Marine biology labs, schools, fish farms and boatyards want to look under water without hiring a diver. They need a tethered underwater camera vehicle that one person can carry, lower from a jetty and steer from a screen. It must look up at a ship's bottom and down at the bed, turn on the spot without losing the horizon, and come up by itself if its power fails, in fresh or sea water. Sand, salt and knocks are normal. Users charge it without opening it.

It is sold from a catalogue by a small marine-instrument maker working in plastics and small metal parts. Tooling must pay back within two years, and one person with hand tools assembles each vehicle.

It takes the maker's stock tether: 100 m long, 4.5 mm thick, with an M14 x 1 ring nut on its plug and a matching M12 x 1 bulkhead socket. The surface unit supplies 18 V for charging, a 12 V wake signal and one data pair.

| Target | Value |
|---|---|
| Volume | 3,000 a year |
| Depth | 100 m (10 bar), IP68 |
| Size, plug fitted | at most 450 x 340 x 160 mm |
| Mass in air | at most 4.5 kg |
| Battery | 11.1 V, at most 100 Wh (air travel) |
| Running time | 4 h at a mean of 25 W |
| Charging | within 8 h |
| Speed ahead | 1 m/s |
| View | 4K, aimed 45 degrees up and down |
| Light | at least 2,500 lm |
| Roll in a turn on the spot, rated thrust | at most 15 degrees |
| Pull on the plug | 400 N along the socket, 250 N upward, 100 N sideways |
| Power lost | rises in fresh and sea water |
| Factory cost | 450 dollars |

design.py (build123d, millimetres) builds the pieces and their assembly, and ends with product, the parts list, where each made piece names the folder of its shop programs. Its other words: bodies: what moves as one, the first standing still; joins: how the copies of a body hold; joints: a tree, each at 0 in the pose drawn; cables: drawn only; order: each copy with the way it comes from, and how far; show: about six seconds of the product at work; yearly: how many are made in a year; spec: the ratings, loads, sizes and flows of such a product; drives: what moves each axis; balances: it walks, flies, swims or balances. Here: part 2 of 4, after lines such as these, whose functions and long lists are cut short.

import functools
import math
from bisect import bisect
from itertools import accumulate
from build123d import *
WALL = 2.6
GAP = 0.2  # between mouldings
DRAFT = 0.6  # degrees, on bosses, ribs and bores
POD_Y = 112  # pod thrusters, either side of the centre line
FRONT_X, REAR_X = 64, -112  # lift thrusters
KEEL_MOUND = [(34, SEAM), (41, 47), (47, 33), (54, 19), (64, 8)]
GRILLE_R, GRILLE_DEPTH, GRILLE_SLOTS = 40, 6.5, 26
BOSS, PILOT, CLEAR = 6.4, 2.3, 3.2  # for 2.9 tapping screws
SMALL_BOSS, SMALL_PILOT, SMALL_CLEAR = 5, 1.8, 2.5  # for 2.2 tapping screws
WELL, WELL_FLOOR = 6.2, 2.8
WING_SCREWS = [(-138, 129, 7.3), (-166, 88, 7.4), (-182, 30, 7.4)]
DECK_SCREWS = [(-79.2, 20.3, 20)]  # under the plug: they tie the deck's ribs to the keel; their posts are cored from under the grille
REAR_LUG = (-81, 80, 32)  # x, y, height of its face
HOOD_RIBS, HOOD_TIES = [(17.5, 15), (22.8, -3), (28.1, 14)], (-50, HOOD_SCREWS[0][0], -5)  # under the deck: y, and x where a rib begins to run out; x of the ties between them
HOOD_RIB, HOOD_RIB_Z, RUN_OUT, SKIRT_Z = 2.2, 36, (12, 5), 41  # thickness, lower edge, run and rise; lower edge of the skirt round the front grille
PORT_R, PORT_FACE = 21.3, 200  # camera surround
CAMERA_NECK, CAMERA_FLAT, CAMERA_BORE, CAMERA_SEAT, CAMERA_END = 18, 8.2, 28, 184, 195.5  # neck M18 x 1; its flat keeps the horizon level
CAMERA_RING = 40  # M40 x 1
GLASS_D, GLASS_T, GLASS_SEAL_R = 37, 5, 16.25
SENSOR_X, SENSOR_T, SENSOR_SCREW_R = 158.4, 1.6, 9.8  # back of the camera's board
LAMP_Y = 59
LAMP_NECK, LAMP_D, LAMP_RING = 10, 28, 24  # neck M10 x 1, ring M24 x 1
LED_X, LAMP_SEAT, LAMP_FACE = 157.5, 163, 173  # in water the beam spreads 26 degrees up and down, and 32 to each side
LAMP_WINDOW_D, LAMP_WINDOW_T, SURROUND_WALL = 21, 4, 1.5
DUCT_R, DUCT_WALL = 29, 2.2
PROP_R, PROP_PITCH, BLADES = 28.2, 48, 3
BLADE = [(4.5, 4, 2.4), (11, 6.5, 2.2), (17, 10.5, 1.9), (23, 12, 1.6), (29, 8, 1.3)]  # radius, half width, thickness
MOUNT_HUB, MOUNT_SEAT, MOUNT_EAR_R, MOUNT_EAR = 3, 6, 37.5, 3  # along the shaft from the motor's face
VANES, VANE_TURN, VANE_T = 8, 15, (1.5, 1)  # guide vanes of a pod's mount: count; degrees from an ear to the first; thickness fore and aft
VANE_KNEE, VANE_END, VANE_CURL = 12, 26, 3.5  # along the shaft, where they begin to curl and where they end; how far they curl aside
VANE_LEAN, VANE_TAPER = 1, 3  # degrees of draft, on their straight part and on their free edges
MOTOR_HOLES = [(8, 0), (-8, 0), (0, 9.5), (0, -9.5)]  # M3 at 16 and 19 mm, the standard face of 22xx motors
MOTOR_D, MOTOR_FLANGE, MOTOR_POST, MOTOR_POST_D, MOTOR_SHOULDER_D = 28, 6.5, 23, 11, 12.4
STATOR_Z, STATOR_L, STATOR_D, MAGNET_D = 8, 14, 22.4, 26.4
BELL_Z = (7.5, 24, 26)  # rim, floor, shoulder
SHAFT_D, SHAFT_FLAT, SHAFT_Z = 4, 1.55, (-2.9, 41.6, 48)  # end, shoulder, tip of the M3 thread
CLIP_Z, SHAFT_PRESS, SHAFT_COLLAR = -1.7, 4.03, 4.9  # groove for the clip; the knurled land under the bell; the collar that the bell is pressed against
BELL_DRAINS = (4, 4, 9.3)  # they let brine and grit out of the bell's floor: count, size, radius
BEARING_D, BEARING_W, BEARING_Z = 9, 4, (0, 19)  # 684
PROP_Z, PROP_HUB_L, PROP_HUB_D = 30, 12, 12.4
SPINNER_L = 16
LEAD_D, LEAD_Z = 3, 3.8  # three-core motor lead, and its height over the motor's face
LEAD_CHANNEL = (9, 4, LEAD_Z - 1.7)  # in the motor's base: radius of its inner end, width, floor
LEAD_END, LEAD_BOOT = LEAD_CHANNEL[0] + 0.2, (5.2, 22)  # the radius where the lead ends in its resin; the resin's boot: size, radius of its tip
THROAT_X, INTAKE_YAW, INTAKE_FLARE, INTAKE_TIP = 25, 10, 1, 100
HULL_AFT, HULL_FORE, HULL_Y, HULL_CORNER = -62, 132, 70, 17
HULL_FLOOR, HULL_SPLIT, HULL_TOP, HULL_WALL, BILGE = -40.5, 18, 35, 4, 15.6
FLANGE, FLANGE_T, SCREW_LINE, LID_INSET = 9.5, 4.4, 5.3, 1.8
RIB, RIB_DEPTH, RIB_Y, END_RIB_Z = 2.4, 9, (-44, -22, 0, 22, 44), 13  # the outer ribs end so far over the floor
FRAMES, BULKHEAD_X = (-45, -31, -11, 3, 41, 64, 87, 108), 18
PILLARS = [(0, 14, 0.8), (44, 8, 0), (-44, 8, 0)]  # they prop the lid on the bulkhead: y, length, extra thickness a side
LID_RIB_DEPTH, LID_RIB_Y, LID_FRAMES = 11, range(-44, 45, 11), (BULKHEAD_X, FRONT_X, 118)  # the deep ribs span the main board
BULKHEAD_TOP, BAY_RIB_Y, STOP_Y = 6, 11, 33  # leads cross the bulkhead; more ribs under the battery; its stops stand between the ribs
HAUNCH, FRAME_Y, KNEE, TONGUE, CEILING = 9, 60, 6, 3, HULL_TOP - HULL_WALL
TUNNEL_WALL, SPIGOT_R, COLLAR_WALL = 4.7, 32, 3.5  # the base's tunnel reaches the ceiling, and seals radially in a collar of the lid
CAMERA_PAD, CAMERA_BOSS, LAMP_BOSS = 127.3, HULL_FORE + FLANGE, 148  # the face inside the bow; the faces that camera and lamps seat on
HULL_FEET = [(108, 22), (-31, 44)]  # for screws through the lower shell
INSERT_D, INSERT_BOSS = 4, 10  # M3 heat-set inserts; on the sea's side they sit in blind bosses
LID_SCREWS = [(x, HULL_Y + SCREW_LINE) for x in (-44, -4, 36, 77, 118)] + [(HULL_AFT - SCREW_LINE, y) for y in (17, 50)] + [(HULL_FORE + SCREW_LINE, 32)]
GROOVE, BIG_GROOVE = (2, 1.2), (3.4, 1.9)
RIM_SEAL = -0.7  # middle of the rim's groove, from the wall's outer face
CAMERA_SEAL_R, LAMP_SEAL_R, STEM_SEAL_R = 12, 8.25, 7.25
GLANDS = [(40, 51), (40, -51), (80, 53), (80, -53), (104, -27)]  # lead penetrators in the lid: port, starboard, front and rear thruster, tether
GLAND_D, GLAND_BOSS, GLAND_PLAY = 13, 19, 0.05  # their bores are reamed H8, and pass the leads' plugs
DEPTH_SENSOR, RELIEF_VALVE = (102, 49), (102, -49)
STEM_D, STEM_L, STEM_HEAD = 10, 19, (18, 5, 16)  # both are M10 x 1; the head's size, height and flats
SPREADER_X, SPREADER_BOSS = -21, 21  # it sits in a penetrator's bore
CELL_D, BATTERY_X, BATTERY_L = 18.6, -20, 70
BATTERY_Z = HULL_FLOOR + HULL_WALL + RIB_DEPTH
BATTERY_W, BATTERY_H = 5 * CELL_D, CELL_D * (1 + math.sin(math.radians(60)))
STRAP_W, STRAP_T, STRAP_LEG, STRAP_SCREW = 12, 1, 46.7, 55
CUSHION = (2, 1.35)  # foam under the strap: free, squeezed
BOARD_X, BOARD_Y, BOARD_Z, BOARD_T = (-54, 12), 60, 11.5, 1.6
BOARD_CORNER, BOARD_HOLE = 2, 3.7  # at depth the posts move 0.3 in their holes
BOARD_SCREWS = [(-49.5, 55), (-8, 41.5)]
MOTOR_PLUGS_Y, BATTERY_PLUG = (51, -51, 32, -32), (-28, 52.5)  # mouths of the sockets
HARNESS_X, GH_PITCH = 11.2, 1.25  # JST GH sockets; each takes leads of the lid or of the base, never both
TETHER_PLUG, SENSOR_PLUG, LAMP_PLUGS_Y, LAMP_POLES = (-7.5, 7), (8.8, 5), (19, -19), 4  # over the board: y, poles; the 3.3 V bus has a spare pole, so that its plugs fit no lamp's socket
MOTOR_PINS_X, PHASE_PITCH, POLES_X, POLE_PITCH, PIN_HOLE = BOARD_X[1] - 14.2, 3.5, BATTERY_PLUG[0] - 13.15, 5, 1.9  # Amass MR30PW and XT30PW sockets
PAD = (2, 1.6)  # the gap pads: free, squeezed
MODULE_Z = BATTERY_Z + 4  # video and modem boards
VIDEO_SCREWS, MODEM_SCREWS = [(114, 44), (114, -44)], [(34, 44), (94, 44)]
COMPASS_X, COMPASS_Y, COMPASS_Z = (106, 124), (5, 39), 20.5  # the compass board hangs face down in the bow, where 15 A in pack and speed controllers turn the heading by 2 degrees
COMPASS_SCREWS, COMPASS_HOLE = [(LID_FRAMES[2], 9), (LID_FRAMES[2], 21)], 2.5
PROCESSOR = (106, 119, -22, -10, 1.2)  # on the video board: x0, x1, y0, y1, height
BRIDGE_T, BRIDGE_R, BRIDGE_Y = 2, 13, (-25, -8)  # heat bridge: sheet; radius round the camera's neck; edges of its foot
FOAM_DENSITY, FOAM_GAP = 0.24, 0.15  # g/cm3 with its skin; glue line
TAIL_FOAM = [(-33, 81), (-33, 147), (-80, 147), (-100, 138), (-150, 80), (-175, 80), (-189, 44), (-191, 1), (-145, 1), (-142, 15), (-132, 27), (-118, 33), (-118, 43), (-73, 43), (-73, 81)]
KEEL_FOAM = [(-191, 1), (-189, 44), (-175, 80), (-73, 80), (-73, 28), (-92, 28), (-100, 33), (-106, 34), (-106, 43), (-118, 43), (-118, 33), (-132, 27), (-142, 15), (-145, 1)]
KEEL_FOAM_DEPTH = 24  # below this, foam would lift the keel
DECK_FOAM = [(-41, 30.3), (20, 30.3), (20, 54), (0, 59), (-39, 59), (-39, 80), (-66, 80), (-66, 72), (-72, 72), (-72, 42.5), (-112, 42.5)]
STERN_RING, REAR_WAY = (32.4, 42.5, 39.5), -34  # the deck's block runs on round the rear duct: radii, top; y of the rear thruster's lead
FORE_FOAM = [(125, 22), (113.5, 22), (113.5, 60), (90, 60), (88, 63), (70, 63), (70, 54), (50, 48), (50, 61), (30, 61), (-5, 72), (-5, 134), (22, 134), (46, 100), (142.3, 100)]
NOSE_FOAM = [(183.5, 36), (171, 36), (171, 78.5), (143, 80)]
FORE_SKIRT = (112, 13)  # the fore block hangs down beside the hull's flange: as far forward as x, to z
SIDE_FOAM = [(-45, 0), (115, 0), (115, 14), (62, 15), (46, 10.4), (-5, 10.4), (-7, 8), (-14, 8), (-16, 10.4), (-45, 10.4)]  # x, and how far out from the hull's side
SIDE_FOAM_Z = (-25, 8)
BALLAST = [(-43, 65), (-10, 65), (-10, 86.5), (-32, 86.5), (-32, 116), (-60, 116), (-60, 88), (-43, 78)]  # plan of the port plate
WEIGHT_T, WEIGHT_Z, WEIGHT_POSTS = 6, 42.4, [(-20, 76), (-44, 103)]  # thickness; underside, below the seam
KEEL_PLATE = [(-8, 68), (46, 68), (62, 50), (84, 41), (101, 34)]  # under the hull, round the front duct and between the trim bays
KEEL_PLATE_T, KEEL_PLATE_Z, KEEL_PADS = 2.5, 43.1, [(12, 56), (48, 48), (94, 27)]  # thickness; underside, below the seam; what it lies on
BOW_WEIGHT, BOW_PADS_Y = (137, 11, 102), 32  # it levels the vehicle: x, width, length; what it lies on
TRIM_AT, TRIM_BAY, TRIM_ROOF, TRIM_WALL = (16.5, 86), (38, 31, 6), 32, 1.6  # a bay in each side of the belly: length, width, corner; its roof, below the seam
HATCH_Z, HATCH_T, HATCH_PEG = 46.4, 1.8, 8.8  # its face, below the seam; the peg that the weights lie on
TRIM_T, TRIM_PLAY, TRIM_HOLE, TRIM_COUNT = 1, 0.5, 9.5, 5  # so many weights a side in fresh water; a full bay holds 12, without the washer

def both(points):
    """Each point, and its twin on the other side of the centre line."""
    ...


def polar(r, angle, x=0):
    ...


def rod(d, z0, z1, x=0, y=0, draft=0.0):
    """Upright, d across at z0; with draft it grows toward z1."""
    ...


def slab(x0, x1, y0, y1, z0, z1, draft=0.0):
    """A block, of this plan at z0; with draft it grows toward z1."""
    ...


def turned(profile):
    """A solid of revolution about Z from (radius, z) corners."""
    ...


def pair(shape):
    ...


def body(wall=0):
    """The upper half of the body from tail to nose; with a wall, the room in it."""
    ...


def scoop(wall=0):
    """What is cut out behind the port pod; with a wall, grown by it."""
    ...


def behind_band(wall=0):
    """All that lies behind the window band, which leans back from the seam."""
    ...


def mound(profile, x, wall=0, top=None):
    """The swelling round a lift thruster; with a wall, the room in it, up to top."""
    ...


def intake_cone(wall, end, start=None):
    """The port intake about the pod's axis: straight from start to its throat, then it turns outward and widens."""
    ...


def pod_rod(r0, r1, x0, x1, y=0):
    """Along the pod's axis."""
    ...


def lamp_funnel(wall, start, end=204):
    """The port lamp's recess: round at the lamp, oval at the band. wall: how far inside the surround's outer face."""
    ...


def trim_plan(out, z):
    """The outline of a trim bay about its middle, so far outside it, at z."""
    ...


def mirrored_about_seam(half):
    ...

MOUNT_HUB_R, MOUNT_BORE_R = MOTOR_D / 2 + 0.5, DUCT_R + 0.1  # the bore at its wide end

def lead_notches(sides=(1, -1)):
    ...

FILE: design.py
def motor_mount(struts, notches):
    """A ring of the duct, struts and a hub with slots for the motor, which can be turned by quarters."""
    out = DUCT_R + DUCT_WALL
    with BuildPart() as part:
        add(turned([(DUCT_R, -MOUNT_HUB), (out - 0.5, -MOUNT_HUB), (out - 0.1, 0.5 - MOUNT_HUB), (out, MOUNT_SEAT), (MOUNT_BORE_R, MOUNT_SEAT)]))
        add(rod(2 * MOUNT_HUB_R, -MOUNT_HUB, 0))
        add(struts)
        with BuildSketch(Plane.XY.offset(MOUNT_SEAT)):
            SlotCenterToCenter(2 * MOUNT_EAR_R, 7.4)
            Circle(DUCT_R + 1, mode=Mode.SUBTRACT)
            with Locations((MOUNT_EAR_R, 0), (-MOUNT_EAR_R, 0)):
                Circle(CLEAR / 2, mode=Mode.SUBTRACT)
        extrude(amount=-MOUNT_EAR)
        with BuildSketch():
            Circle(4)
            with PolarLocations((MOTOR_HOLES[0][0] + MOTOR_HOLES[2][1]) / 2, 4):
                SlotCenterToCenter(MOTOR_HOLES[2][1] - MOTOR_HOLES[0][0], 3.3)
        extrude(amount=-MOUNT_HUB, mode=Mode.SUBTRACT)
        add(notches, mode=Mode.SUBTRACT)
    return part.part


def make_motor_mount():
    """For the lift thrusters: four plain struts."""
    return motor_mount([slab(MOTOR_D / 2 - 2, DUCT_R + 1, -1.3, 1.3, -MOUNT_HUB, 0).rotate(Axis.Z, 45 + 90 * k) for k in range(4)], lead_notches())


def vane_ring(section):
    """A section across and along the shaft, at each vane's place: rooted in hub and ring, and clear of the motor's bell and the outlet liner."""
    taper = math.tan(math.radians(VANE_TAPER))
    with BuildPart() as vane:
        extrude(section, amount=DUCT_R + DUCT_WALL, dir=(1, 0, 0))
        span = turned([(MOUNT_HUB_R - 1, -MOUNT_HUB), (DUCT_R + 1, -MOUNT_HUB), (DUCT_R + 1, MOUNT_SEAT), (MOUNT_BORE_R, MOUNT_SEAT),
                       (MOUNT_BORE_R - taper * (VANE_END - MOUNT_SEAT), VANE_END), (MOUNT_HUB_R + taper * VANE_END, VANE_END), (MOUNT_HUB_R, 0), (MOUNT_HUB_R - 1, 0)])
        add(span.rotate(Axis.Z, 180), mode=Mode.INTERSECT)
    return [vane.part.rotate(Axis.Z, VANE_TURN + 360 * k / VANES) for k in range(VANES)]


def vane_section():
    """Straight from the front edge to the knee, then curled."""
    with BuildSketch(Plane.YZ) as section:
        with BuildLine():
            for fore, aft in ((0, 0), VANE_T):
                straight = PolarLine((fore, -MOUNT_HUB), MOUNT_HUB + VANE_KNEE, 90 - VANE_LEAN, length_mode=LengthMode.VERTICAL)
                TangentArc(straight @ 1, (VANE_CURL + aft, VANE_END), tangent=straight % 1)
            Line((0, -MOUNT_HUB), (VANE_T[0], -MOUNT_HUB))
            Line((VANE_CURL, VANE_END), (VANE_CURL + VANE_T[1], VANE_END))
        make_face()
    return section.sketch


def make_port_mount():
    """Its struts are guide vanes of the propeller's hand, which keep the propeller's torque from rolling the vehicle.

    Running ahead they swirl the water against the propeller; running astern they take its swirl out. Only in this pod does its notch face the hull's lid.
    """
    return motor_mount(vane_ring(vane_section()), lead_notches([-1]))


def make_starboard_mount():
    with BuildPart() as part:
        add(make_port_mount())
        mirror(about=Plane.XZ, mode=Mode.REPLACE)
    return part.part


def cone_form(wall):
    with BuildPart() as part:
        with BuildSketch(Plane.XZ):
            with BuildLine():
                r, h = MOTOR_D / 2 + 0.5 - wall, 17 - wall
                Spline((r, 0), (0.8 * r, 0.6 * h), (0, h), tangents=((-0.05, 1), (-1, 0)))
                Polyline((0, h), (0, 0), (r, 0))
            make_face()
        revolve(axis=Axis.Z)
    return part.part


def make_mount_cone():
    """Fairs a pod thruster's hub; two of the motor's screws hold it."""
    wells = MOTOR_HOLES[:2]
    with BuildPart() as part:
        add(cone_form(0))
        add(cone_form(1.5).cut(*[rod(WELL + 2.4, 0, 20, x, y, 1) for x, y in wells]), mode=Mode.SUBTRACT)
        add([rod(WELL, 2, 20, x, y, 1) for x, y in wells] + [rod(3.3, 0, 2, x, y) for x, y in wells], mode=Mode.SUBTRACT)
    return part.part


def make_motor_base():
    r, post, seat = MOTOR_D / 2, MOTOR_POST_D / 2 - 0.02, BEARING_D / 2 + 0.01  # stator and bearings sit in retaining compound
    with BuildPart() as part:
        add(turned([(seat + 0.3, 0), (r, 0), (r, MOTOR_FLANGE), (MOTOR_SHOULDER_D / 2, MOTOR_FLANGE), (MOTOR_SHOULDER_D / 2, STATOR_Z), (post, STATOR_Z),
                    (post, MOTOR_POST - 0.3), (post - 0.3, MOTOR_POST), (seat + 0.3, MOTOR_POST), (seat, MOTOR_POST - 0.3), (seat, BEARING_Z[1]),
                    (3.75, BEARING_Z[1]), (3.75, BEARING_W), (seat, BEARING_W), (seat, 0.3)]))
        add([rod(3, 0, MOTOR_FLANGE, x, y) for x, y in MOTOR_HOLES], mode=Mode.SUBTRACT)
        inner, width, floor = LEAD_CHANNEL
        with BuildSketch(Plane.XY.offset(floor)):
            with PolarLocations(r, 1, 45):
                SlotCenterToCenter(2 * (r - inner), width)
        extrude(amount=MOTOR_FLANGE, mode=Mode.SUBTRACT)
    return part.part


def make_stator():
    """Twelve wound teeth, potted."""
    with BuildPart() as part:
        with BuildSketch(Plane.XY.offset(STATOR_Z)):
            Circle(STATOR_D / 2)
            Circle(MOTOR_POST_D / 2, mode=Mode.SUBTRACT)
            with PolarLocations(STATOR_D / 2, 12):
                Rectangle(3, 1.2, mode=Mode.SUBTRACT)
        extrude(amount=STATOR_L)
    return part.part


def make_motor_potting():
    """Cast under the stator, with plugs in the base's threads: it buries the joints to the winding and the jacket's end, and its boot takes the pull on the lead."""
    (inner, width, floor), (boot, tip) = LEAD_CHANNEL, LEAD_BOOT
    outward = Plane((0, 0, LEAD_Z), z_dir=(*polar(1, 45), 0))
    with BuildPart() as part:
        add(outward * rod(boot, MOTOR_D / 2 - 1, tip, draft=-3))
        add(rod(MOTOR_D, 0, MOTOR_FLANGE), mode=Mode.SUBTRACT)
        with BuildSketch(Plane.XY.offset(floor)):
            with PolarLocations(MOTOR_D / 2, 1, 45):
                SlotCenterToCenter(MOTOR_D - 2 * inner, width)
            Circle(MOTOR_D / 2, mode=Mode.INTERSECT)
        extrude(amount=MOTOR_FLANGE - floor)
        add(ring(MOTOR_SHOULDER_D, STATOR_D, MOTOR_FLANGE, STATOR_Z))
        add(outward * rod(LEAD_D, LEAD_END, tip), mode=Mode.SUBTRACT)
    return part.part


def make_magnet_ring():
    """Fourteen magnets in their yoke, all sealed in epoxy."""
    with BuildPart() as part:
        with BuildSketch(Plane.XY.offset(BELL_Z[1])):
            Circle(MAGNET_D / 2 - 0.03)
            Circle(STATOR_D / 2 + 0.35, mode=Mode.SUBTRACT)
            with PolarLocations(STATOR_D / 2 + 0.35, 14):
                Rectangle(1.4, 0.9, mode=Mode.SUBTRACT)
        extrude(amount=STATOR_Z - BELL_Z[1])
    return part.part


def drain_places():
    count, _, r = BELL_DRAINS
    return [polar(r, 360 * (k + 0.5) / count) for k in range(count)]


def make_rotor_bell():
    rim, floor, shoulder = BELL_Z
    bore = SHAFT_D / 2
    with BuildPart() as part:
        add(turned([(bore, floor + 0.2), (bore + 0.2, floor), (MAGNET_D / 2, floor), (MAGNET_D / 2, rim), (MOTOR_D / 2, rim), (MOTOR_D / 2, shoulder), (PROP_HUB_D / 2, PROP_Z), (bore, PROP_Z)]))
        add([rod(BELL_DRAINS[1], floor, PROP_Z, x, y) for x, y in drain_places()], mode=Mode.SUBTRACT)
    return part.part


def make_motor_shaft():
    """Its collar and its clip's groove alone set the end play of 0.1."""
    end, shoulder, tip = SHAFT_Z
    r, land, collar = SHAFT_D / 2, SHAFT_PRESS / 2, SHAFT_COLLAR / 2
    with BuildPart() as part:
        add(turned([(0, end), (r - 0.3, end), (r, end + 0.3), (r, CLIP_Z - 0.05), (1.6, CLIP_Z - 0.05), (1.6, CLIP_Z + 0.6), (r, CLIP_Z + 0.6),
                    (r, MOTOR_POST), (collar, MOTOR_POST), (collar, BELL_Z[1]), (land, BELL_Z[1]), (land, PROP_Z - 0.5), (r, PROP_Z), (r, shoulder - 0.3), (r - 0.3, shoulder),
                    (1.15, shoulder), (1.15, shoulder + 1), (1.5, shoulder + 1), (1.5, tip - 0.4), (1.1, tip), (0, tip)]))
        add(slab(SHAFT_FLAT, 3, -3, 3, PROP_Z, shoulder), mode=Mode.SUBTRACT)
    return part.part


def blade_stations(hand):
    """For each section of the blade along +X: its plane, with x along the chord, the chord's half length, and the thickness."""
    for r, half, thick in BLADE:
        slope = min(PROP_PITCH / (2 * math.pi * r), 0.9)
        yield Plane((r, 0, PROP_Z + PROP_HUB_L / 2), x_dir=(0, 1, hand * slope), z_dir=(1, 0, 0)), half * math.hypot(1, slope), thick


def propeller(hand):
    """Three blades of even section, since it runs both ways; the bore's flat takes the torque."""
    with BuildPart() as blade:
        for plane, half, thick in blade_stations(hand):
            with BuildSketch(plane):
                with BuildLine():
                    way = plane.to_local_coords(plane.origin + Vector(0, 0, 0.4))
                    top = ThreePointArc(Vector(-half, 0) + way, (0, thick / 2), Vector(half, 0) + way)
                    under = ThreePointArc(Vector(-half, 0) - way, (0, -thick / 2), Vector(half, 0) - way)
                    Line(top @ 0, under @ 0)
                    Line(top @ 1, under @ 1)
                make_face()
        loft()
        add(rod(2 * PROP_R, PROP_Z - 2, PROP_Z + 14), mode=Mode.INTERSECT)
    with BuildPart() as part:
        add([rod(PROP_HUB_D, end, PROP_Z + PROP_HUB_L / 2, draft=1.5) for end in (PROP_Z, PROP_Z + PROP_HUB_L)])
        add([blade.part.rotate(Axis.Z, 360 * k / BLADES) for k in range(BLADES)])
        top = PROP_Z + PROP_HUB_L
        add(rod(SHAFT_D + 0.05, top, PROP_Z, draft=DRAFT) - slab(SHAFT_FLAT + 0.03, 3, -3, 3, top, PROP_Z, -DRAFT), mode=Mode.SUBTRACT)
    return part.part


def make_right_propeller():
    return propeller(1)


def make_left_propeller():
    return propeller(-1)


SPINNER = [(PROP_HUB_D / 2, 0), (4.8, 8), (0.7, SPINNER_L)]  # an arc: radius, height
SPINNER_HOLE, SPINNER_TAP, SPINNER_BAR, SPINNER_PIN = 9.5, 7.5, 11.8, 1.6


def make_spinner():
    """The propeller's nut, M3; a pin through its tip tightens it."""
    with BuildPart() as part:
        with BuildSketch(Plane.XZ):
            with BuildLine():
                ThreePointArc(*SPINNER)
                Polyline(SPINNER[-1], (0, SPINNER_L), (0, SPINNER_HOLE), (1.25, SPINNER_HOLE - 0.75), (1.25, SPINNER_TAP), (1.5, SPINNER_TAP), (1.5, 0), SPINNER[0])
            make_face()
        revolve(axis=Axis.Z)
        with Locations(Plane.YZ * Pos(0, SPINNER_BAR)):
            Cylinder(SPINNER_PIN / 2, 12, mode=Mode.SUBTRACT)
    return part.part


# ================================================================ pressure hull
def hull_plan(out, z):
    """The hull's outline at z, so far outside the wall's outer face at the rim."""
    with BuildSketch(Plane.XY.offset(z)) as plan:
        with Locations(((HULL_AFT + HULL_FORE) / 2, 0)):
            RectangleRounded(HULL_FORE - HULL_AFT + 2 * out, 2 * (HULL_Y + out), HULL_CORNER + out)
    return plan.sketch


def tub(out, rim, end, corner=0):
    """Drafted by a degree from the rim toward its closed end."""
    with BuildPart() as part:
        extrude(hull_plan(out, rim), amount=abs(end - rim), dir=(0, 0, end - rim), taper=1)
        if corner:
            fillet(part.faces().sort_by(Axis.Z)[0 if end < rim else -1].edges(), corner)
    return part.part


def groove(r, z, x=0, y=0, size=GROOVE):
    """For an O-ring in the face at z, which looks up."""
    width, depth = size
    return rod(2 * r + width, z - depth, z, x, y) - rod(2 * r - width, z - depth, z, x, y)


def rib(x0, x1, y0, y1, tip, root):
    """A wall along X or Y that thickens from its tip to its root."""
    return slab(x0 - RIB / 2, x1 + RIB / 2, y0 - RIB / 2, y1 + RIB / 2, tip, root, DRAFT)


def pillars(root, aft=1):
    return [rib(BULKHEAD_X - aft, BULKHEAD_X + length, y - more, y + more, HULL_SPLIT, root) for y, length, more in PILLARS]


def haunch(x, y, way, run, tip, end):
    """A gusset on a rib: it reaches to end at x, y, and comes back to the rib's tip after its run along the way (degrees)."""
    blade = slab(-1, run, -RIB / 2, RIB / 2, tip, end, -DRAFT).split(Plane((0, 0, end), z_dir=(end - tip, 0, run)), Keep.TOP if end < tip else Keep.BOTTOM)
    return blade.rotate(Axis.Z, way).translate((x, y, 0))


NECKS = [(0, CAMERA_BOSS, CAMERA_SEAL_R), (LAMP_Y, LAMP_BOSS, LAMP_SEAL_R), (-LAMP_Y, LAMP_BOSS, LAMP_SEAL_R)]  # y, face, seal
NECK_WALL, NECK_ROOT = 2.2, 120  # outside the seal's middle; where the holes end in the room
FORWARD = Plane((0, 0, 0), x_dir=(0, 1, 0), z_dir=(1, 0, 0))  # z along the vehicle's X
TUNNEL_SHOULDER, COLLAR_R = CEILING - BIG_GROOVE[0], SPIGOT_R + BIG_GROOVE[1]
BOSS_Z, SPREADER_BOSS_Z = CEILING - RIB_DEPTH, CEILING - LID_RIB_DEPTH  # where the lid's bosses end
EARS_X = (FRONT_X - MOUNT_EAR_R, FRONT_X + MOUNT_EAR_R)


def hull_room():
    return tub(-HULL_WALL, HULL_SPLIT, HULL_FLOOR + HULL_WALL, BILGE - HULL_WALL)


def camera_hole():
    """For the camera's neck, with its flat underneath; it widens toward the sea, and is cored out under the flange."""
    over = slab(-CAMERA_SEAL_R / 2, CAMERA_SEAL_R / 2, 0, CAMERA_NECK, CAMERA_PAD - 1, CAMERA_BOSS, DRAFT)
    hole = rod(CAMERA_NECK + 0.1, CAMERA_PAD - 1, CAMERA_BOSS, draft=DRAFT) + (rod(CAMERA_NECK + 1.7, CAMERA_PAD - 1, CAMERA_BOSS, draft=DRAFT) & over)
    return hole - slab(-CAMERA_NECK, CAMERA_NECK, -CAMERA_FLAT - 0.2, -CAMERA_NECK, CAMERA_BOSS, CAMERA_PAD - 1, DRAFT)

def hull_base(cored=False):
    """cored: as moulded, before the lamps' threads are drilled and tapped."""
    floor, ribs = HULL_FLOOR + HULL_WALL, BATTERY_Z
    with BuildPart() as room:
        add(hull_room())
        walls = [rib(HULL_AFT, HULL_FORE, y, y, ribs, floor - 1) for y in RIB_Y]
        walls += [rib(x, x, -HULL_Y, HULL_Y, ribs, floor - 1) for x in FRAMES]
        walls += [upright for x in FRAMES for upright in pair(rib(x, x, FRAME_Y, HULL_Y, BOARD_Z - 2, floor - 1))]
        walls += [haunch(x, side * (FRAME_Y - RIB / 2), -90 * side, KNEE, ribs, ribs + KNEE) for x in FRAMES for side in (1, -1)]
        walls += [rib(HULL_AFT, BULKHEAD_X, y, y, ribs, floor - 1) for y in (BAY_RIB_Y, -BAY_RIB_Y)]
        walls += [rib(BULKHEAD_X, BULKHEAD_X, -HULL_Y, HULL_Y, BULKHEAD_TOP, floor - 1)]
        walls += pillars(floor - 1)
        walls += [rib(HULL_AFT, BATTERY_X - BATTERY_L / 2 - 1.7, y, y, 0, floor - 1) for y in (STOP_Y, -STOP_Y)]
        walls += [slab(CAMERA_PAD, HULL_FORE, -BRIDGE_R - 1, BRIDGE_R + 1, BRIDGE_R + 1, -BRIDGE_R - 1)]
        add(walls, mode=Mode.SUBTRACT)
        bosses = [rod(INSERT_BOSS, ribs, floor - 1, x, y, DRAFT) for x, y in both(HULL_FEET)]
        bosses += [rod(BOSS, ribs, floor - 1, BATTERY_X, y, DRAFT) for y in (STRAP_SCREW, -STRAP_SCREW)]
        bosses += [rod(SMALL_BOSS, MODULE_Z, floor - 1, x, y, DRAFT) for x, y in VIDEO_SCREWS + MODEM_SCREWS]
        add(bosses, mode=Mode.SUBTRACT)
    with BuildPart() as part:
        add(tub(0, HULL_SPLIT, HULL_FLOOR, BILGE))
        extrude(hull_plan(FLANGE, HULL_SPLIT), amount=-FLANGE_T, taper=1)
        add([rod(8, HULL_SPLIT - 1, HULL_SPLIT - 9, x, y, -1) for x, y in both(LID_SCREWS)])
        # outer ribs under the flange, fore and aft
        ends = [(HULL_AFT - 6, HULL_AFT + 1, y) for y in (0, 34, -34)] + [(HULL_FORE - 1, HULL_FORE + 6, y) for y in (22, -22, 42, -42)]
        add([rib(*x, y, y, HULL_FLOOR + END_RIB_Z, HULL_SPLIT - 1) for *x, y in ends])
        add([FORWARD * rod(2 * (seal + NECK_WALL), face, HULL_FORE - HULL_CORNER, y, 0, DRAFT) for y, face, seal in NECKS])
        add(room.part, mode=Mode.SUBTRACT)
        # the tunnel, and the spigot that carries its seal
        add(rod(2 * (DUCT_R + TUNNEL_WALL), TUNNEL_SHOULDER, floor - 1, FRONT_X, 0, DRAFT))
        add(turned([(0, TUNNEL_SHOULDER), (SPIGOT_R + 0.03, TUNNEL_SHOULDER), (SPIGOT_R, CEILING - 0.4), (SPIGOT_R - 0.4, CEILING), (0, CEILING)]).rotate(Axis.Z, 20).translate((FRONT_X, 0, 0)))
        add(rod(2 * DUCT_R, CEILING, HULL_FLOOR, FRONT_X, 0, DRAFT), mode=Mode.SUBTRACT)
        seats = [camera_hole(), *[groove(seal, face, y) for y, face, seal in NECKS]]
        seats.append(slab(-CAMERA_SEAL_R / 2, CAMERA_SEAL_R / 2, CAMERA_SEAL_R + NECK_WALL + 0.2, HULL_SPLIT + 1, HULL_FORE + 2.5, CAMERA_BOSS, DRAFT))  # cores the flange over the camera's boss
        seats += [rod(LAMP_NECK - 2 * cored, NECK_ROOT, LAMP_BOSS, y, 0, DRAFT * cored) for y in (LAMP_Y, -LAMP_Y)]
        add([FORWARD * seat for seat in seats], mode=Mode.SUBTRACT)
        width, depth = BIG_GROOVE
        extrude(hull_plan(RIM_SEAL + width / 2, HULL_SPLIT) - hull_plan(RIM_SEAL - width / 2, HULL_SPLIT), amount=-depth, mode=Mode.SUBTRACT)
        holes = [rod(INSERT_D, HULL_SPLIT - 7.5, HULL_SPLIT, x, y) for x, y in both(LID_SCREWS)]
        holes += [rod(INSERT_D, HULL_FLOOR, HULL_FLOOR + 7, x, y) for x, y in both(HULL_FEET)]
        holes += [rod(PILOT, floor, ribs, BATTERY_X, y) for y in (STRAP_SCREW, -STRAP_SCREW)]
        holes += [rod(SMALL_PILOT, MODULE_Z - 8, MODULE_Z, x, y) for x, y in VIDEO_SCREWS + MODEM_SCREWS]
        add(holes, mode=Mode.SUBTRACT)
    return part.part


def make_hull_base():
    return hull_base()


LID_BORES = [*[(x, y, GLAND_BOSS, BOSS_Z) for x, y in GLANDS], (SPREADER_X, 0, SPREADER_BOSS, SPREADER_BOSS_Z)]  # x, y, boss, its end


def hull_lid(cored=False):
    """Carries the main board, the heat spreader and all penetrators. cored: as moulded, before their bores are drilled and reamed."""
    ribs, deep, inside, root = BOSS_Z, SPREADER_BOSS_Z, -LID_INSET - HULL_WALL, CEILING + 1
    with BuildPart() as part:
        add(tub(-LID_INSET, HULL_SPLIT, HULL_TOP, 6))
        extrude(hull_plan(FLANGE, HULL_SPLIT), amount=FLANGE_T, taper=1)
        add(tub(-HULL_WALL - GAP, HULL_SPLIT, HULL_SPLIT - TONGUE))  # the tongue props the base's wall
        add(tub(inside, HULL_SPLIT - TONGUE, CEILING, 2), mode=Mode.SUBTRACT)
        span, low = HULL_Y + inside, HULL_SPLIT - TONGUE + 1
        walls = [rib(HULL_AFT - inside, BULKHEAD_X, y, y, deep, root) for y in LID_RIB_Y]
        walls += [haunch(HULL_AFT - inside, y, 0, HAUNCH, deep, low) for y in LID_RIB_Y]
        walls += [rib(x, x, -span, span, deep if x == BULKHEAD_X else ribs, root) for x in LID_FRAMES]
        walls += [haunch(x, side * span, -90 * side, HAUNCH, deep if x == BULKHEAD_X else ribs, low) for x in LID_FRAMES[:2] for side in (1, -1)]
        walls += [rib(BULKHEAD_X, HULL_FORE + inside, 0, 0, ribs, root), haunch(HULL_FORE + inside, 0, 180, HAUNCH, ribs, low)]
        slope = Plane((BULKHEAD_X - 1 - RIB / 2, 0, HULL_SPLIT), z_dir=(1, 0, 3.5))  # the pillars run out aft into the ribs
        walls += [pillar.split(slope) for pillar in pillars(root, aft=26)]
        add(walls)
        bosses = [rod(2 * (COLLAR_R + COLLAR_WALL), ribs, root, FRONT_X, 0, DRAFT), *[rod(d, end, root, x, y, DRAFT) for x, y, d, end in LID_BORES]]
        bosses += [rod(GLAND_BOSS, ribs, root, x, y, DRAFT) for x, y in (DEPTH_SENSOR, RELIEF_VALVE)]
        bosses += [rod(BOSS, BOARD_Z + BOARD_T, root, x, y, DRAFT) for x, y in both(BOARD_SCREWS)] + [rod(INSERT_BOSS, CEILING - 5, root, x, 0, DRAFT) for x in EARS_X]
        bosses += [rod(SMALL_BOSS, COMPASS_Z, root, x, y, DRAFT) for x, y in COMPASS_SCREWS]
        add(bosses)
        collar = turned([(0, low), (COLLAR_R + 1.2, low), (COLLAR_R + 1.1, ribs), (COLLAR_R + 0.07, ribs + 2.5), (COLLAR_R, CEILING), (0, CEILING)])  # with a lead-in for the seal
        add(collar.rotate(Axis.Z, 20).translate((FRONT_X, 0, 0)), mode=Mode.SUBTRACT)
        holes = [rod(2 * DUCT_R, CEILING, HULL_TOP, FRONT_X, 0, DRAFT)]
        for x, y, _, end in LID_BORES:
            reamed = turned([(0, end), (GLAND_D / 2, end), (GLAND_D / 2, HULL_TOP - 0.5), (GLAND_D / 2 + 0.5, HULL_TOP), (0, HULL_TOP)]).translate((x, y, 0))
            holes.append(rod(GLAND_D - 1, end, HULL_TOP, x, y, DRAFT) if cored else reamed)
        holes += [cut for x, y in (DEPTH_SENSOR, RELIEF_VALVE) for cut in (rod(STEM_D + 0.2, ribs, HULL_TOP, x, y, DRAFT), groove(STEM_SEAL_R, HULL_TOP, x, y))]
        holes += [rod(3.4, HULL_SPLIT, HULL_SPLIT + FLANGE_T, x, y) for x, y in both(LID_SCREWS)]
        holes += [rod(PILOT + 0.1, BOARD_Z + BOARD_T, CEILING - 2, x, y, -DRAFT) for x, y in both(BOARD_SCREWS)] + [rod(INSERT_D, HULL_TOP - 4.5, HULL_TOP, x) for x in EARS_X]
        holes += [rod(SMALL_PILOT, COMPASS_Z, COMPASS_Z + 6, x, y) for x, y in COMPASS_SCREWS]
        add(holes, mode=Mode.SUBTRACT)
    return part.part


def make_hull_lid():
    return hull_lid()


def make_rim_seal():
    path = hull_plan(RIM_SEAL, 0).wire()
    with BuildPart() as part:
        with BuildSketch(Plane(path @ 0, z_dir=path % 0)):
            Circle(1.25)
        sweep(path=path)
    return part.part


GLAND_HEAD, GLAND_H, GLAND_L, GLAND_SEAL_Z = 17, 2, 17, -4
GLAND_WELL, GLAND_LEDGE, GLAND_HOLE, GLAND_MOUTH = 7, 1.5, 3.3, 13  # the potting's well, its floor, the lead's hole in that, and the flare that the lead bends in
GLAND_CLIP = (10, 20, 1.2)  # DIN 6799: groove, outside, thickness
POTTING_TOP, WATER_BLOCK = -5, (-9, -13.5)  # between these heights a lead is stripped to its bare, solder-filled cores
MOTOR_CORES, TETHER_CORES = (3, 0.8, 1), (5, 0.55, 1.1)  # there: count, size, radius of their circle


def cartridge(head, end, length):
    """The outside, from its tip to its head over z = 0: a groove for the clip under the boss, which ends at this height, and one for the O-ring."""
    r, root, clip = (GLAND_D - GLAND_PLAY) / 2, GLAND_D / 2 - GROOVE[1], GLAND_CLIP[0] / 2
    under, over = end - HULL_TOP - GLAND_CLIP[2] - 0.15, end - HULL_TOP - 0.05
    low, high = (GLAND_SEAL_Z + side * GROOVE[0] / 2 for side in (-1, 1))
    return [(r - 0.5, -length), (r, 0.5 - length), (r, under), (clip, under), (clip, over), (r, over), (r, low), (root, low), (root, high), (r, high),
            (r, 0), (head / 2, 0), (head / 2, GLAND_H - 0.5), (head / 2 - 0.5, GLAND_H)]


def make_penetrator():
    """Straight through; the water presses it onto the lid, and the potting onto its ledge."""
    well, mouth, ledge = GLAND_WELL / 2, GLAND_MOUTH / 2, GLAND_LEDGE - GLAND_L
    return turned([*cartridge(GLAND_HEAD, BOSS_Z, GLAND_L), (mouth, GLAND_H), (well, GLAND_H - mouth + well), (well, ledge), (GLAND_HOLE / 2, ledge), (GLAND_HOLE / 2, -GLAND_L)])


def core_places(cores):
    count, _, r = cores
    return [polar(r, 360 * k / count) for k in range(count)]


def water_block(cores):
    """It bonds to the jacket above, to each bare core, and to the dry sleeve below: water that gets into a lead stops here."""
    (jacket, sleeve), ledge = WATER_BLOCK, GLAND_LEDGE - GLAND_L
    with BuildPart() as part:
        add(rod(GLAND_WELL - 0.04, ledge, POTTING_TOP))
        add([rod(LEAD_D, jacket, POTTING_TOP), rod(LEAD_D, ledge, sleeve), *[rod(cores[1], sleeve, jacket, x, y) for x, y in core_places(cores)]], mode=Mode.SUBTRACT)
    return part.part


def make_potting():
    return water_block(MOTOR_CORES)


def make_tether_potting():
    return water_block(TETHER_CORES)


def bulkhead_fitting(port):
    """The depth sensor or the relief valve: head up from z = 0 with flats and a port for the sea, M10 x 1 below."""
    (head, high, flats), r = STEM_HEAD, STEM_D / 2
    with BuildPart() as part:
        add(turned([(0, -STEM_L), (r - 0.6, -STEM_L), (r, 0.6 - STEM_L), (r, 0), (head / 2, 0), (head / 2, high - 0.5), (head / 2 - 0.5, high), (0, high)]))
        add([*pair(slab(-head, head, flats / 2, head, 1.5, high)), rod(port, high - 2, high)], mode=Mode.SUBTRACT)
    return part.part


def make_depth_sensor():
    return bulkhead_fitting(3)


def make_relief_valve():
    return bulkhead_fitting(8)


SPREADER_L, SPREADER_HEAD, SPREADER_FLOOR = HULL_TOP - BOARD_Z - BOARD_T - PAD[1], 22, 2


def make_heat_spreader():
    """A cup that the sea fills; its foot lies on the main board."""
    well, floor = GLAND_WELL / 2, SPREADER_FLOOR - SPREADER_L
    return turned([*cartridge(SPREADER_HEAD, SPREADER_BOSS_Z, SPREADER_L), (well, GLAND_H), (well, floor), (0, floor), (0, -SPREADER_L)])


# ================================================================ camera and lamps: z is the vehicle's X
CAMERA_NECK_END, LAMP_NECK_END, NECK_RELIEF = 121, 128, 1.5


def neck(d, end, face):
    """From the end of a neck of 1 mm pitch to its shoulder, with lead-in and relief."""
    root = d / 2 - 0.7
    return [(root, end), (d / 2, end + 0.7), (d / 2, face - NECK_RELIEF), (root, face - NECK_RELIEF), (root, face)]


CAMERA_NECK_BORE, CAMERA_FOOT_D, CAMERA_D, CAMERA_HEAD_D, CAMERA_STEP = 13, 28.4, 34, 45, 180  # the bore passes a flat cable 11.5 wide
CAMERA_NUT, SENSOR_TAP = (22, 3), 5.5  # panel nut: flats, height; depth of the M2 threads
CAMERA_FLAT_END = CAMERA_BOSS - 1  # in the thread's relief, clear of the sealing face
LAMP_NECK_BORE, LAMP_FLATS, LAMP_FLATS_END = 6, 24, 156  # the bore passes the lead's contacts, which are then pushed into their plug
LED_D, LED_T, LED_LEADS, LED_NOTCH = 17, 1.6, 3.7, (4, 2)  # four cores come through the LED's board round it; the room for its pads and its thermistor: width, height
LEAD_ROOM_D, LEAD_ROOM_X = 9, LED_X - 5  # drilled behind the LED
LAMP_PINS, LAMP_PIN = 11.9, (1.5, 1.3)  # the ring's holes for a pin spanner: radius; across, deep
RING_Z = CAMERA_SEAT + GLASS_T + 0.5  # the clamp ring's end, on a nylon shim
RING_PLAY = 0.3  # where a clamp ring or reflector must not bear, so that it bears elsewhere
LAMP_RING_Z = LAMP_SEAT + LAMP_WINDOW_T + RING_PLAY
SENSOR_SCREWS = (SENSOR_SCREW_R, -SENSOR_SCREW_R)


def make_camera_housing():
    thread, pocket, bore = CAMERA_RING / 2, CAMERA_RING / 2 - 0.5, CAMERA_NECK_BORE / 2
    with BuildPart() as part:
        add(turned([(bore, CAMERA_NECK_END), *neck(CAMERA_NECK, CAMERA_NECK_END, CAMERA_BOSS), (CAMERA_FOOT_D / 2, CAMERA_BOSS), (CAMERA_FOOT_D / 2, SENSOR_X - 5),
                    (CAMERA_D / 2, SENSOR_X - 2), (CAMERA_D / 2, CAMERA_STEP - 4), (CAMERA_HEAD_D / 2, CAMERA_STEP), (CAMERA_HEAD_D / 2, CAMERA_END), (thread, CAMERA_END),
                    (thread, RING_Z + 1), (thread + 0.2, RING_Z + 1), (thread + 0.2, RING_Z - 1), (pocket, RING_Z - 1),
                    (pocket, CAMERA_SEAT), (CAMERA_BORE / 2, CAMERA_SEAT), (CAMERA_BORE / 2, SENSOR_X), (bore, SENSOR_X)]))
        add(groove(GLASS_SEAL_R, CAMERA_SEAT), mode=Mode.SUBTRACT)
        add(slab(-CAMERA_NECK, CAMERA_NECK, CAMERA_FLAT, CAMERA_NECK, CAMERA_NECK_END, CAMERA_FLAT_END), mode=Mode.SUBTRACT)
        add([rod(d, SENSOR_X - depth, SENSOR_X, x) for x in SENSOR_SCREWS for d, depth in ((2, SENSOR_TAP), (1.6, SENSOR_TAP + 0.6))], mode=Mode.SUBTRACT)
    return part.part


def make_camera_ring():
    """Clamps the glass, and is the port's black surround; its rim, which the shells hide, is knurled for the hand."""
    r, head = CAMERA_RING / 2, CAMERA_END + RING_PLAY
    return turned([(14.5, RING_Z), (r - 0.7, RING_Z), (r, RING_Z + 0.7), (r, head - 1.5), (r - 0.7, head - 1.5), (r - 0.7, head), (PORT_R, head), (PORT_R, PORT_FACE),
                   (PORT_R - 1.5, PORT_FACE), (14.5, RING_Z + 1.5)])


def make_camera_module():
    face = SENSOR_X + SENSOR_T
    with BuildPart() as part:
        add(turned([(0, SENSOR_X), (CAMERA_BORE / 2 - 0.1, SENSOR_X), (CAMERA_BORE / 2 - 0.1, face), (7.2, face), (7.2, face + 10), (7.5, face + 10), (7.5, CAMERA_SEAT - 0.6),
                    (6, CAMERA_SEAT - 0.6), (5, CAMERA_SEAT - 2), (2.5, CAMERA_SEAT - 1.2), (0, CAMERA_SEAT - 1)]))
        add(slab(-6, 6, -1.5, 1.5, SENSOR_X - 2, SENSOR_X))  # socket for the flat cable
        add([rod(2.1, SENSOR_X, face, x) for x in SENSOR_SCREWS], mode=Mode.SUBTRACT)
    return part.part


LAMP_GROOVE_D = LAMP_WINDOW_D + 2.3  # for O-ring 21 x 1.5


def make_lamp_housing():
    window, thread, front = LAMP_WINDOW_D / 2 + 0.05, LAMP_RING / 2, LAMP_SEAT + LAMP_WINDOW_T
    with BuildPart() as part:
        add(turned([(LAMP_NECK_BORE / 2, LAMP_NECK_END), *neck(LAMP_NECK, LAMP_NECK_END, LAMP_BOSS), (LAMP_D / 2 - 1, LAMP_BOSS), (LAMP_D / 2, LAMP_BOSS + 1), (LAMP_D / 2, LAMP_FACE),
                    (thread, LAMP_FACE), (thread, front + 1.8), (thread + 0.2, front + 1.8), (thread + 0.2, front - 0.2), (window, front - 0.2), (window, LAMP_SEAT + 2.8),
                    (LAMP_GROOVE_D / 2, LAMP_SEAT + 2.8), (LAMP_GROOVE_D / 2, LAMP_SEAT + 0.8), (window, LAMP_SEAT + 0.8), (window, LAMP_SEAT), (LED_D / 2, LAMP_SEAT), (LED_D / 2, LED_X),
                    (LEAD_ROOM_D / 2, LED_X), (LEAD_ROOM_D / 2, LEAD_ROOM_X), (LAMP_NECK_BORE / 2, LEAD_ROOM_X - 0.9)]))
        add(pair(slab(-LAMP_D, LAMP_D, LAMP_FLATS / 2, LAMP_D, LAMP_BOSS, LAMP_FLATS_END)), mode=Mode.SUBTRACT)
    return part.part


def make_lamp_ring():
    """Clamps the surround onto the housing, and keeps the window in its seal."""
    r, end, head = LAMP_RING / 2, LAMP_RING_Z, LAMP_FACE + SURROUND_WALL
    with BuildPart() as part:
        add(turned([(9, end), (r - 0.7, end), (r, end + 0.7), (r, head - 1.5), (r - 0.7, head - 1.5), (r - 0.7, head), (13.6, head), (13.6, head + 1.5), (13.3, head + 1.8), (10.5, head + 1.8), (9, end + 3)]))
        add([rod(LAMP_PIN[0], head + 1.8 - LAMP_PIN[1], head + 2, x) for x in (LAMP_PINS, -LAMP_PINS)], mode=Mode.SUBTRACT)
    return part.part


def reflector_notch():
    width, height = LED_NOTCH
    return slab(-LED_D, LED_D, -width / 2, width / 2, LED_X + LED_T + height, LED_X + LED_T, 2)


def make_reflector():
    """White and insulating; it bridges the LED's solder pads, and stays clear of the window."""
    foot, rim = LED_X + LED_T, LAMP_SEAT - RING_PLAY
    with BuildPart() as part:
        add(turned([(4.5, foot), (LED_D / 2 - 0.1, foot), (LED_D / 2 - 0.15, rim), (LED_D / 2 - 0.9, rim), (4.55, foot + 0.6)]))
        add(reflector_notch(), mode=Mode.SUBTRACT)
    return part.part


def make_lamp_window():
    return turned([(0, LAMP_SEAT), (LAMP_WINDOW_D / 2 - 0.5, LAMP_SEAT), (LAMP_WINDOW_D / 2 - 0.04, LAMP_SEAT + 0.6), (LAMP_WINDOW_D / 2, LAMP_SEAT + LAMP_WINDOW_T), (0, LAMP_SEAT + LAMP_WINDOW_T)])


def make_led():
    """On its aluminium board, with the thermistor beside it."""
    face = LED_X + LED_T
    with BuildPart() as part:
        add([rod(LED_D - 1, LED_X, face), slab(-2.5, 2.5, -2.5, 2.5, face, face + 0.8), rod(4.4, face + 0.8, face + 2.4), slab(5.4, 6.2, -0.8, 0.8, face, face + 0.8)])
        add([rod(1.4, LED_X, face, *polar(LED_LEADS, 90 * k)) for k in range(LAMP_POLES)], mode=Mode.SUBTRACT)
    return part.part


def make_lamp_surround():
    """In the vehicle's frame, on the port side; even about the seam, so that one piece serves both lamps."""
    with BuildPart() as half:
        add(lamp_funnel(0, LAMP_FACE))
        add(behind_band(), mode=Mode.INTERSECT)
        add([lamp_funnel(SURROUND_WALL, LAMP_FACE + SURROUND_WALL), pod_rod(*[LAMP_RING / 2 + 0.1] * 2, LAMP_FACE - 1, LAMP_FACE + 2, LAMP_Y)], mode=Mode.SUBTRACT)
        split(bisect_by=Plane.XY)
    return mirrored_about_seam(half.part)


# ================================================================ battery and boards
def make_battery():
    """Nine 18650 cells, five under four, sleeved with their protection board."""
    with BuildPart() as part:
        with BuildSketch(Plane.YZ):
            with Locations([((k - 2) * CELL_D, CELL_D / 2) for k in range(5)] + [((k - 1.5) * CELL_D, BATTERY_H - CELL_D / 2) for k in range(4)]):
                Circle(CELL_D / 2 - 0.01)
            Polygon((-2.3 * CELL_D, 4), (2.3 * CELL_D, 4), (1.8 * CELL_D, BATTERY_H - 4), (-1.8 * CELL_D, BATTERY_H - 4), align=None)
        extrude(amount=BATTERY_L / 2, both=True)
    return part.part


STRAP_FOOT, STRAP_H = STRAP_SCREW + 4.5, BATTERY_H + CUSHION[1]


def make_battery_strap():
    with BuildPart() as part:
        with BuildSketch(Plane.YZ):
            with BuildLine():
                middle = [(STRAP_FOOT, STRAP_T / 2), (STRAP_LEG + STRAP_T / 2, STRAP_T / 2), (STRAP_LEG + STRAP_T / 2, STRAP_H + STRAP_T / 2)]
                FilletPolyline(*middle, *[(-y, z) for y, z in middle[::-1]], radius=1.5 * STRAP_T)
            trace(line_width=STRAP_T)
        extrude(amount=STRAP_W / 2, both=True)
        add([rod(CLEAR, -1, 2, 0, y) for y in (STRAP_SCREW, -STRAP_SCREW)], mode=Mode.SUBTRACT)
    return part.part


def make_main_board():
    with BuildPart() as part:
        with BuildSketch():
            with Locations((sum(BOARD_X) / 2, 0)):
                RectangleRounded(BOARD_X[1] - BOARD_X[0], 2 * BOARD_Y, BOARD_CORNER)
            with Locations(both(BOARD_SCREWS)):
                Circle(BOARD_HOLE / 2, mode=Mode.SUBTRACT)
            with Locations([(MOTOR_PINS_X, y) for y in MOTOR_PLUGS_Y]), GridLocations(0, PHASE_PITCH, 1, 3):
                Circle(PIN_HOLE / 2, mode=Mode.SUBTRACT)
            with Locations((POLES_X, BATTERY_PLUG[1])), GridLocations(0, POLE_PITCH, 1, 2):
                Circle(PIN_HOLE / 2, mode=Mode.SUBTRACT)
        extrude(amount=BOARD_T)
    return part.part


def make_compass_board():
    """Face up; it is turned over about X as it goes into the lid."""
    (x0, x1), (y0, y1) = COMPASS_X, COMPASS_Y
    with BuildPart() as part:
        with BuildSketch():
            with Locations(((x0 + x1) / 2, -(y0 + y1) / 2)):
                RectangleRounded(x1 - x0, y1 - y0, BOARD_CORNER)
            with Locations([(x, -y) for x, y in COMPASS_SCREWS]):
                Circle(COMPASS_HOLE / 2, mode=Mode.SUBTRACT)
        extrude(amount=BOARD_T)
    return part.part


def connector(width, height, socket, plug):
    """A right-angle socket on the board with its keyed plug in it; the mouth is at x = 0."""
    with BuildPart() as part:
        add([slab(-socket, 0, -width / 2, width / 2, 0, height), slab(0, plug, 0.6 - width / 2, width / 2 - 0.6, 0.4, height - 0.4)])
        chamfer(part.edges().filter_by(Axis.X).group_by(Axis.Z)[-1].sort_by(Axis.Y)[0], 0.5)
    return part.part


def gh_connector(poles):
    return connector(GH_PITCH * poles + 3.2, 4.3, 4.2, 4)


def module(x0, x1, y0, y1, screws, chips):
    """A bought board with its chips and sockets: x0, x1, y0, y1, height."""
    with BuildPart() as part:
        add([slab(x0, x1, y0, y1, 0, 1.6), *[slab(*chip[:4], 1.6, 1.6 + chip[4]) for chip in chips]])
        add([rod(2.4, 0, 1.6, x, y) for x, y in screws], mode=Mode.SUBTRACT)
    return part.part


def make_video_board():
    return module(101, 123, -48, 48, VIDEO_SCREWS, [(110, 121, 10, 30, 8), PROCESSOR, (106, 112, -6, 6, 2), (102, 108, 14, 24, 4), (102, 108, 32, 39, 4)])


BRIDGE_Z = MODULE_Z + BOARD_T + PROCESSOR[4] + PAD[1]  # underside of its foot


def bridge_leg(low):
    """The heat bridge's upright leg, seen along the camera's axis, down to this height."""
    with BuildSketch() as leg:
        Polygon((BRIDGE_Y[0], low), (BRIDGE_Y[1], low), (BRIDGE_Y[1], -BRIDGE_R), (BRIDGE_R, -BRIDGE_R), (BRIDGE_R, BRIDGE_R), (-BRIDGE_R, BRIDGE_R), (BRIDGE_Y[0], -BRIDGE_R / 2), align=None)
        fillet([v for v in leg.vertices() if abs(v.X) == BRIDGE_R], 4)
        Circle(CAMERA_NECK / 2 + 0.1, mode=Mode.SUBTRACT)
    return leg.sketch


def make_heat_bridge():
    """Leads the video processor's heat to the camera housing, which the sea cools: 9 K/W with its pad. The camera's nut clamps it."""
    heel = BRIDGE_Z + 2 * BRIDGE_T
    with BuildPart() as part:
        with BuildSketch(Plane.XZ.offset(-BRIDGE_Y[1])):
            with BuildLine():
                middle = CAMERA_PAD - BRIDGE_T / 2, BRIDGE_Z + BRIDGE_T / 2
                FilletPolyline((PROCESSOR[0], middle[1]), middle, (middle[0], heel + 1), radius=1.5 * BRIDGE_T)
            trace(line_width=BRIDGE_T)
        extrude(amount=BRIDGE_Y[1] - BRIDGE_Y[0], dir=(0, -1, 0))
        extrude(FORWARD.offset(CAMERA_PAD) * bridge_leg(heel), amount=BRIDGE_T, dir=(-1, 0, 0))
    return part.part


def make_modem():
    return module(30, 98, 36, 56, MODEM_SCREWS, [(56, 70, 39, 53, 1.5), (74, 84, 40, 52, 6), (40, 46, 40, 52, 4), (86, 91, 48, 55, 4)])


def make_desiccant():
    with BuildPart() as part:
        Box(50, 18, 10, align=(Align.CENTER, Align.CENTER, Align.MIN))
        fillet(part.edges(), 3)
    return part.part


# ================================================================ buoyancy
def foam_block(plan, base=GAP, swelling=None):
    """What the shell has room for over this plan."""
    room = body(WALL + FOAM_GAP)
    with BuildPart() as part:
        for z in (base, 47):
            with BuildSketch(Plane.XY.offset(z)):
                Polygon(*plan, align=None)
                offset(amount=(base - z - 1) * math.tan(math.radians(1)), kind=Kind.INTERSECTION)
        loft(ruled=True)
        add(room + swelling if swelling else room, mode=Mode.INTERSECT)
    return part.part


def hollowed(block, cuts):
    with BuildPart() as part:
        add(block)
        add(cuts, mode=Mode.SUBTRACT)
    return part.part


DECK_FOAM_Z = HULL_SPLIT + FLANGE_T + 3.6  # over the lid's screws


@functools.cache
def tail_foam_forms():
    """The block, and what is cut from its underside for the pod's duct and a screw's boss."""
    (x, y, z), step = REAR_LUG, DECK_FOAM_Z - 0.5
    with BuildPart() as part:
        add(foam_block(TAIL_FOAM, swelling=mound(KEEL_MOUND, REAR_X, WALL + 1.5, step - 0.5)))
        add([scoop(WALL + 1), slab(x - 18, x + 14, y - 7, y + 16, z - 6.5, 60, 1), rod(2 * STERN_RING[1] + 0.4, step, 60, REAR_X, 0, 1)], mode=Mode.SUBTRACT)
    duct = pod_rod(*[DUCT_R + DUCT_WALL + 0.4] * 2, -30, -120, POD_Y) + slab(-74, -30, 70, 100, 17, -5, 1) + slab(-110, -30, 130, 150, 10, -5, 1)
    return part.part, [duct, rod(WELL + 4, 12, -5, *WING_SCREWS[2][:2], 1)]


def make_tail_foam_left():
    return hollowed(*tail_foam_forms())


def make_tail_foam_right():
    with BuildPart() as part:
        add(make_tail_foam_left())
        mirror(about=Plane.XZ, mode=Mode.REPLACE)
    return part.part


def whole(half):
    return half + [(x, -y) for x, y in half[::-1]]


@functools.cache
def keel_foam_forms():
    """A shallow horseshoe under the seam, round the rear duct, and what is cut from it for two screws' wells."""
    with BuildPart() as part:
        add(foam_block(whole(KEEL_FOAM), swelling=mound(KEEL_MOUND, REAR_X, WALL + 1.5, KEEL_FOAM_DEPTH + 1)))
        split(bisect_by=Plane.XY.offset(KEEL_FOAM_DEPTH), keep=Keep.BOTTOM)
        add(pair(scoop(WALL + 1)), mode=Mode.SUBTRACT)
    return part.part, pair(rod(WELL + 4, 12, -5, *WING_SCREWS[2][:2], 1))


def make_keel_foam():
    return hollowed(*keel_foam_forms())


@functools.cache
def nose_foam_forms():
    """The block, cut down under the vents, and the channels under it, where water flows round camera and lamps."""
    block = foam_block(whole(NOSE_FOAM)).split(Plane.XY.offset(35), Keep.BOTTOM).split(Plane((160, 0, 35), z_dir=(1, 0, 3)), Keep.BOTTOM)
    camera = pod_rod(*[CAMERA_D / 2 + 1] * 2, 140, CAMERA_STEP) + pod_rod(*[CAMERA_HEAD_D / 2 + 0.4] * 2, CAMERA_STEP - 5, 190)
    return block, [camera, *pair(pod_rod(*[LAMP_D / 2 + 1.5] * 2, 140, LAMP_FACE, LAMP_Y))]


def make_nose_foam():
    return hollowed(*nose_foam_forms())


def lid_room():
    return tub(0.5 - LID_INSET, HULL_SPLIT, HULL_TOP + 0.4, 5)

def vent_room():
    """Air leaves by the shoulders' vents over the foam."""
    return pair(slab(-41, 28, 63.5, 96, 41.5, 60, 1))


@functools.cache
def deck_foam_forms():
    """The block, and what is cut from its underside: the hull's lid, and a way for the rear thruster's lead."""
    inner, outer, top = STERN_RING
    with BuildPart() as part:
        add(foam_block(whole(DECK_FOAM), DECK_FOAM_Z))
        add(slab(-120, REAR_X + GRILLE_R - 0.5, -50, 50, top, 60, 1), mode=Mode.SUBTRACT)
        add(rod(2 * outer - 1, DECK_FOAM_Z, top, REAR_X, 0, -1))
        add([*vent_room(), *pair(slab(REAR_X, -30, HOOD_RIBS[0][0] - 1.6, HOOD_RIBS[2][0] + 2.4, HOOD_RIB_Z - 1.5, 60, 1)),
             rod(2 * inner, DECK_FOAM_Z - 1, 60, REAR_X, 0, 2.5), slab(-93, -58, REAR_WAY - 3, REAR_WAY + 16, 20, 60, 1)], mode=Mode.SUBTRACT)
        add([slab(REAR_X, x + BOSS / 2 + 1, y - BOSS / 2 - 1, y + BOSS / 2 + 1, 20, 60, 1) for x, y, _ in both(DECK_SCREWS)], mode=Mode.SUBTRACT)
    return part.part, [lid_room() + slab(-80, 30, REAR_WAY - 2.6, REAR_WAY + 5, HULL_TOP + 4, 20, 2)]


def make_deck_foam():
    return hollowed(*deck_foam_forms())


@functools.cache
def fore_foam_forms():
    """A horseshoe round the front thruster and the penetrators, and what is cut from its underside: the hull and the intakes."""
    end, foot = FORE_SKIRT
    with BuildPart() as under:
        extrude(hull_plan(FLANGE + 0.5, DECK_FOAM_Z), amount=DECK_FOAM_Z, dir=(0, 0, -1), taper=-1)
        add([lid_room(), slab(end, 150, -110, 110, DECK_FOAM_Z, 0, 1), *pair(intake_cone(DUCT_WALL + 0.4, INTAKE_TIP, -10).translate((0, POD_Y, 0)))])
    return foam_block(whole(FORE_FOAM), foot).cut(*vent_room()), [under.part]


def make_fore_foam():
    return hollowed(*fore_foam_forms())


def make_side_foam():
    """Under the hull's flange; turned over, it serves the other side."""
    with BuildPart() as part:
        with BuildSketch():
            Polygon(*SIDE_FOAM, align=None)
        high = SIDE_FOAM_Z[1] - SIDE_FOAM_Z[0]
        extrude(amount=high, dir=(0, 0, 1))
        with BuildSketch(Plane.XZ):
            with Locations(SIDE_FOAM[0]):
                Rectangle(SIDE_FOAM[1][0] - SIDE_FOAM[0][0], high, align=Align.MIN)
        extrude(amount=20, dir=(0, 1, 0), taper=1, mode=Mode.INTERSECT)
    return part.part


def make_ballast_plate():
    """In the vehicle's plan, on the port side; turned over, it serves the other."""
    with BuildPart() as part:
        with BuildSketch() as plan:
            Polygon(*BALLAST, align=None)
            fillet(plan.vertices(), 2)
            with Locations(WEIGHT_POSTS):
                Circle(BOSS / 2 + 0.35, mode=Mode.SUBTRACT)
        extrude(amount=WEIGHT_T, dir=(0, 0, 1))
    return part.part


def make_keel_plate():
    with BuildPart() as part:
        with BuildSketch() as plan:
            Polygon(*whole(KEEL_PLATE), align=None)
            fillet(plan.vertices(), 3)
            with Locations((FRONT_X, 0)):
                Circle(DUCT_R + 2.4, mode=Mode.SUBTRACT)
        extrude(amount=KEEL_PLATE_T, dir=(0, 0, 1))
    return part.part


def make_bow_weight():
    with BuildPart() as part:
        with BuildSketch():
            RectangleRounded(*BOW_WEIGHT[1:], 2)
        extrude(amount=WEIGHT_T)
    return part.part


def make_trim_weight():
    """8 g, and 7 g in water."""
    with BuildPart() as part:
        with BuildSketch():
            add(trim_plan(-TRIM_PLAY, 0))
            Circle(TRIM_HOLE / 2, mode=Mode.SUBTRACT)
        extrude(amount=TRIM_T)
    return part.part


HATCH_H = HATCH_Z - TRIM_ROOF


def make_trim_hatch():
    """Face down at z = 0. The weights lie on it round its peg, which is also the well of its screw."""
    with BuildPart() as part:
        extrude(trim_plan(0, 0), amount=HATCH_T)
        add(rod(HATCH_PEG, HATCH_H, 0, draft=DRAFT))
        chamfer(part.edges().sort_by(Axis.Z)[-1], 0.5)
        add([rod(6, HATCH_H - 2, 0, draft=DRAFT), rod(CLEAR, 0, HATCH_H)], mode=Mode.SUBTRACT)
    return part.part


# ================================================================ standard parts
def ring(bore, outside, z0, z1):
    return turned([(bore / 2, z0), (outside / 2, z0), (outside / 2, z1), (bore / 2, z1)])
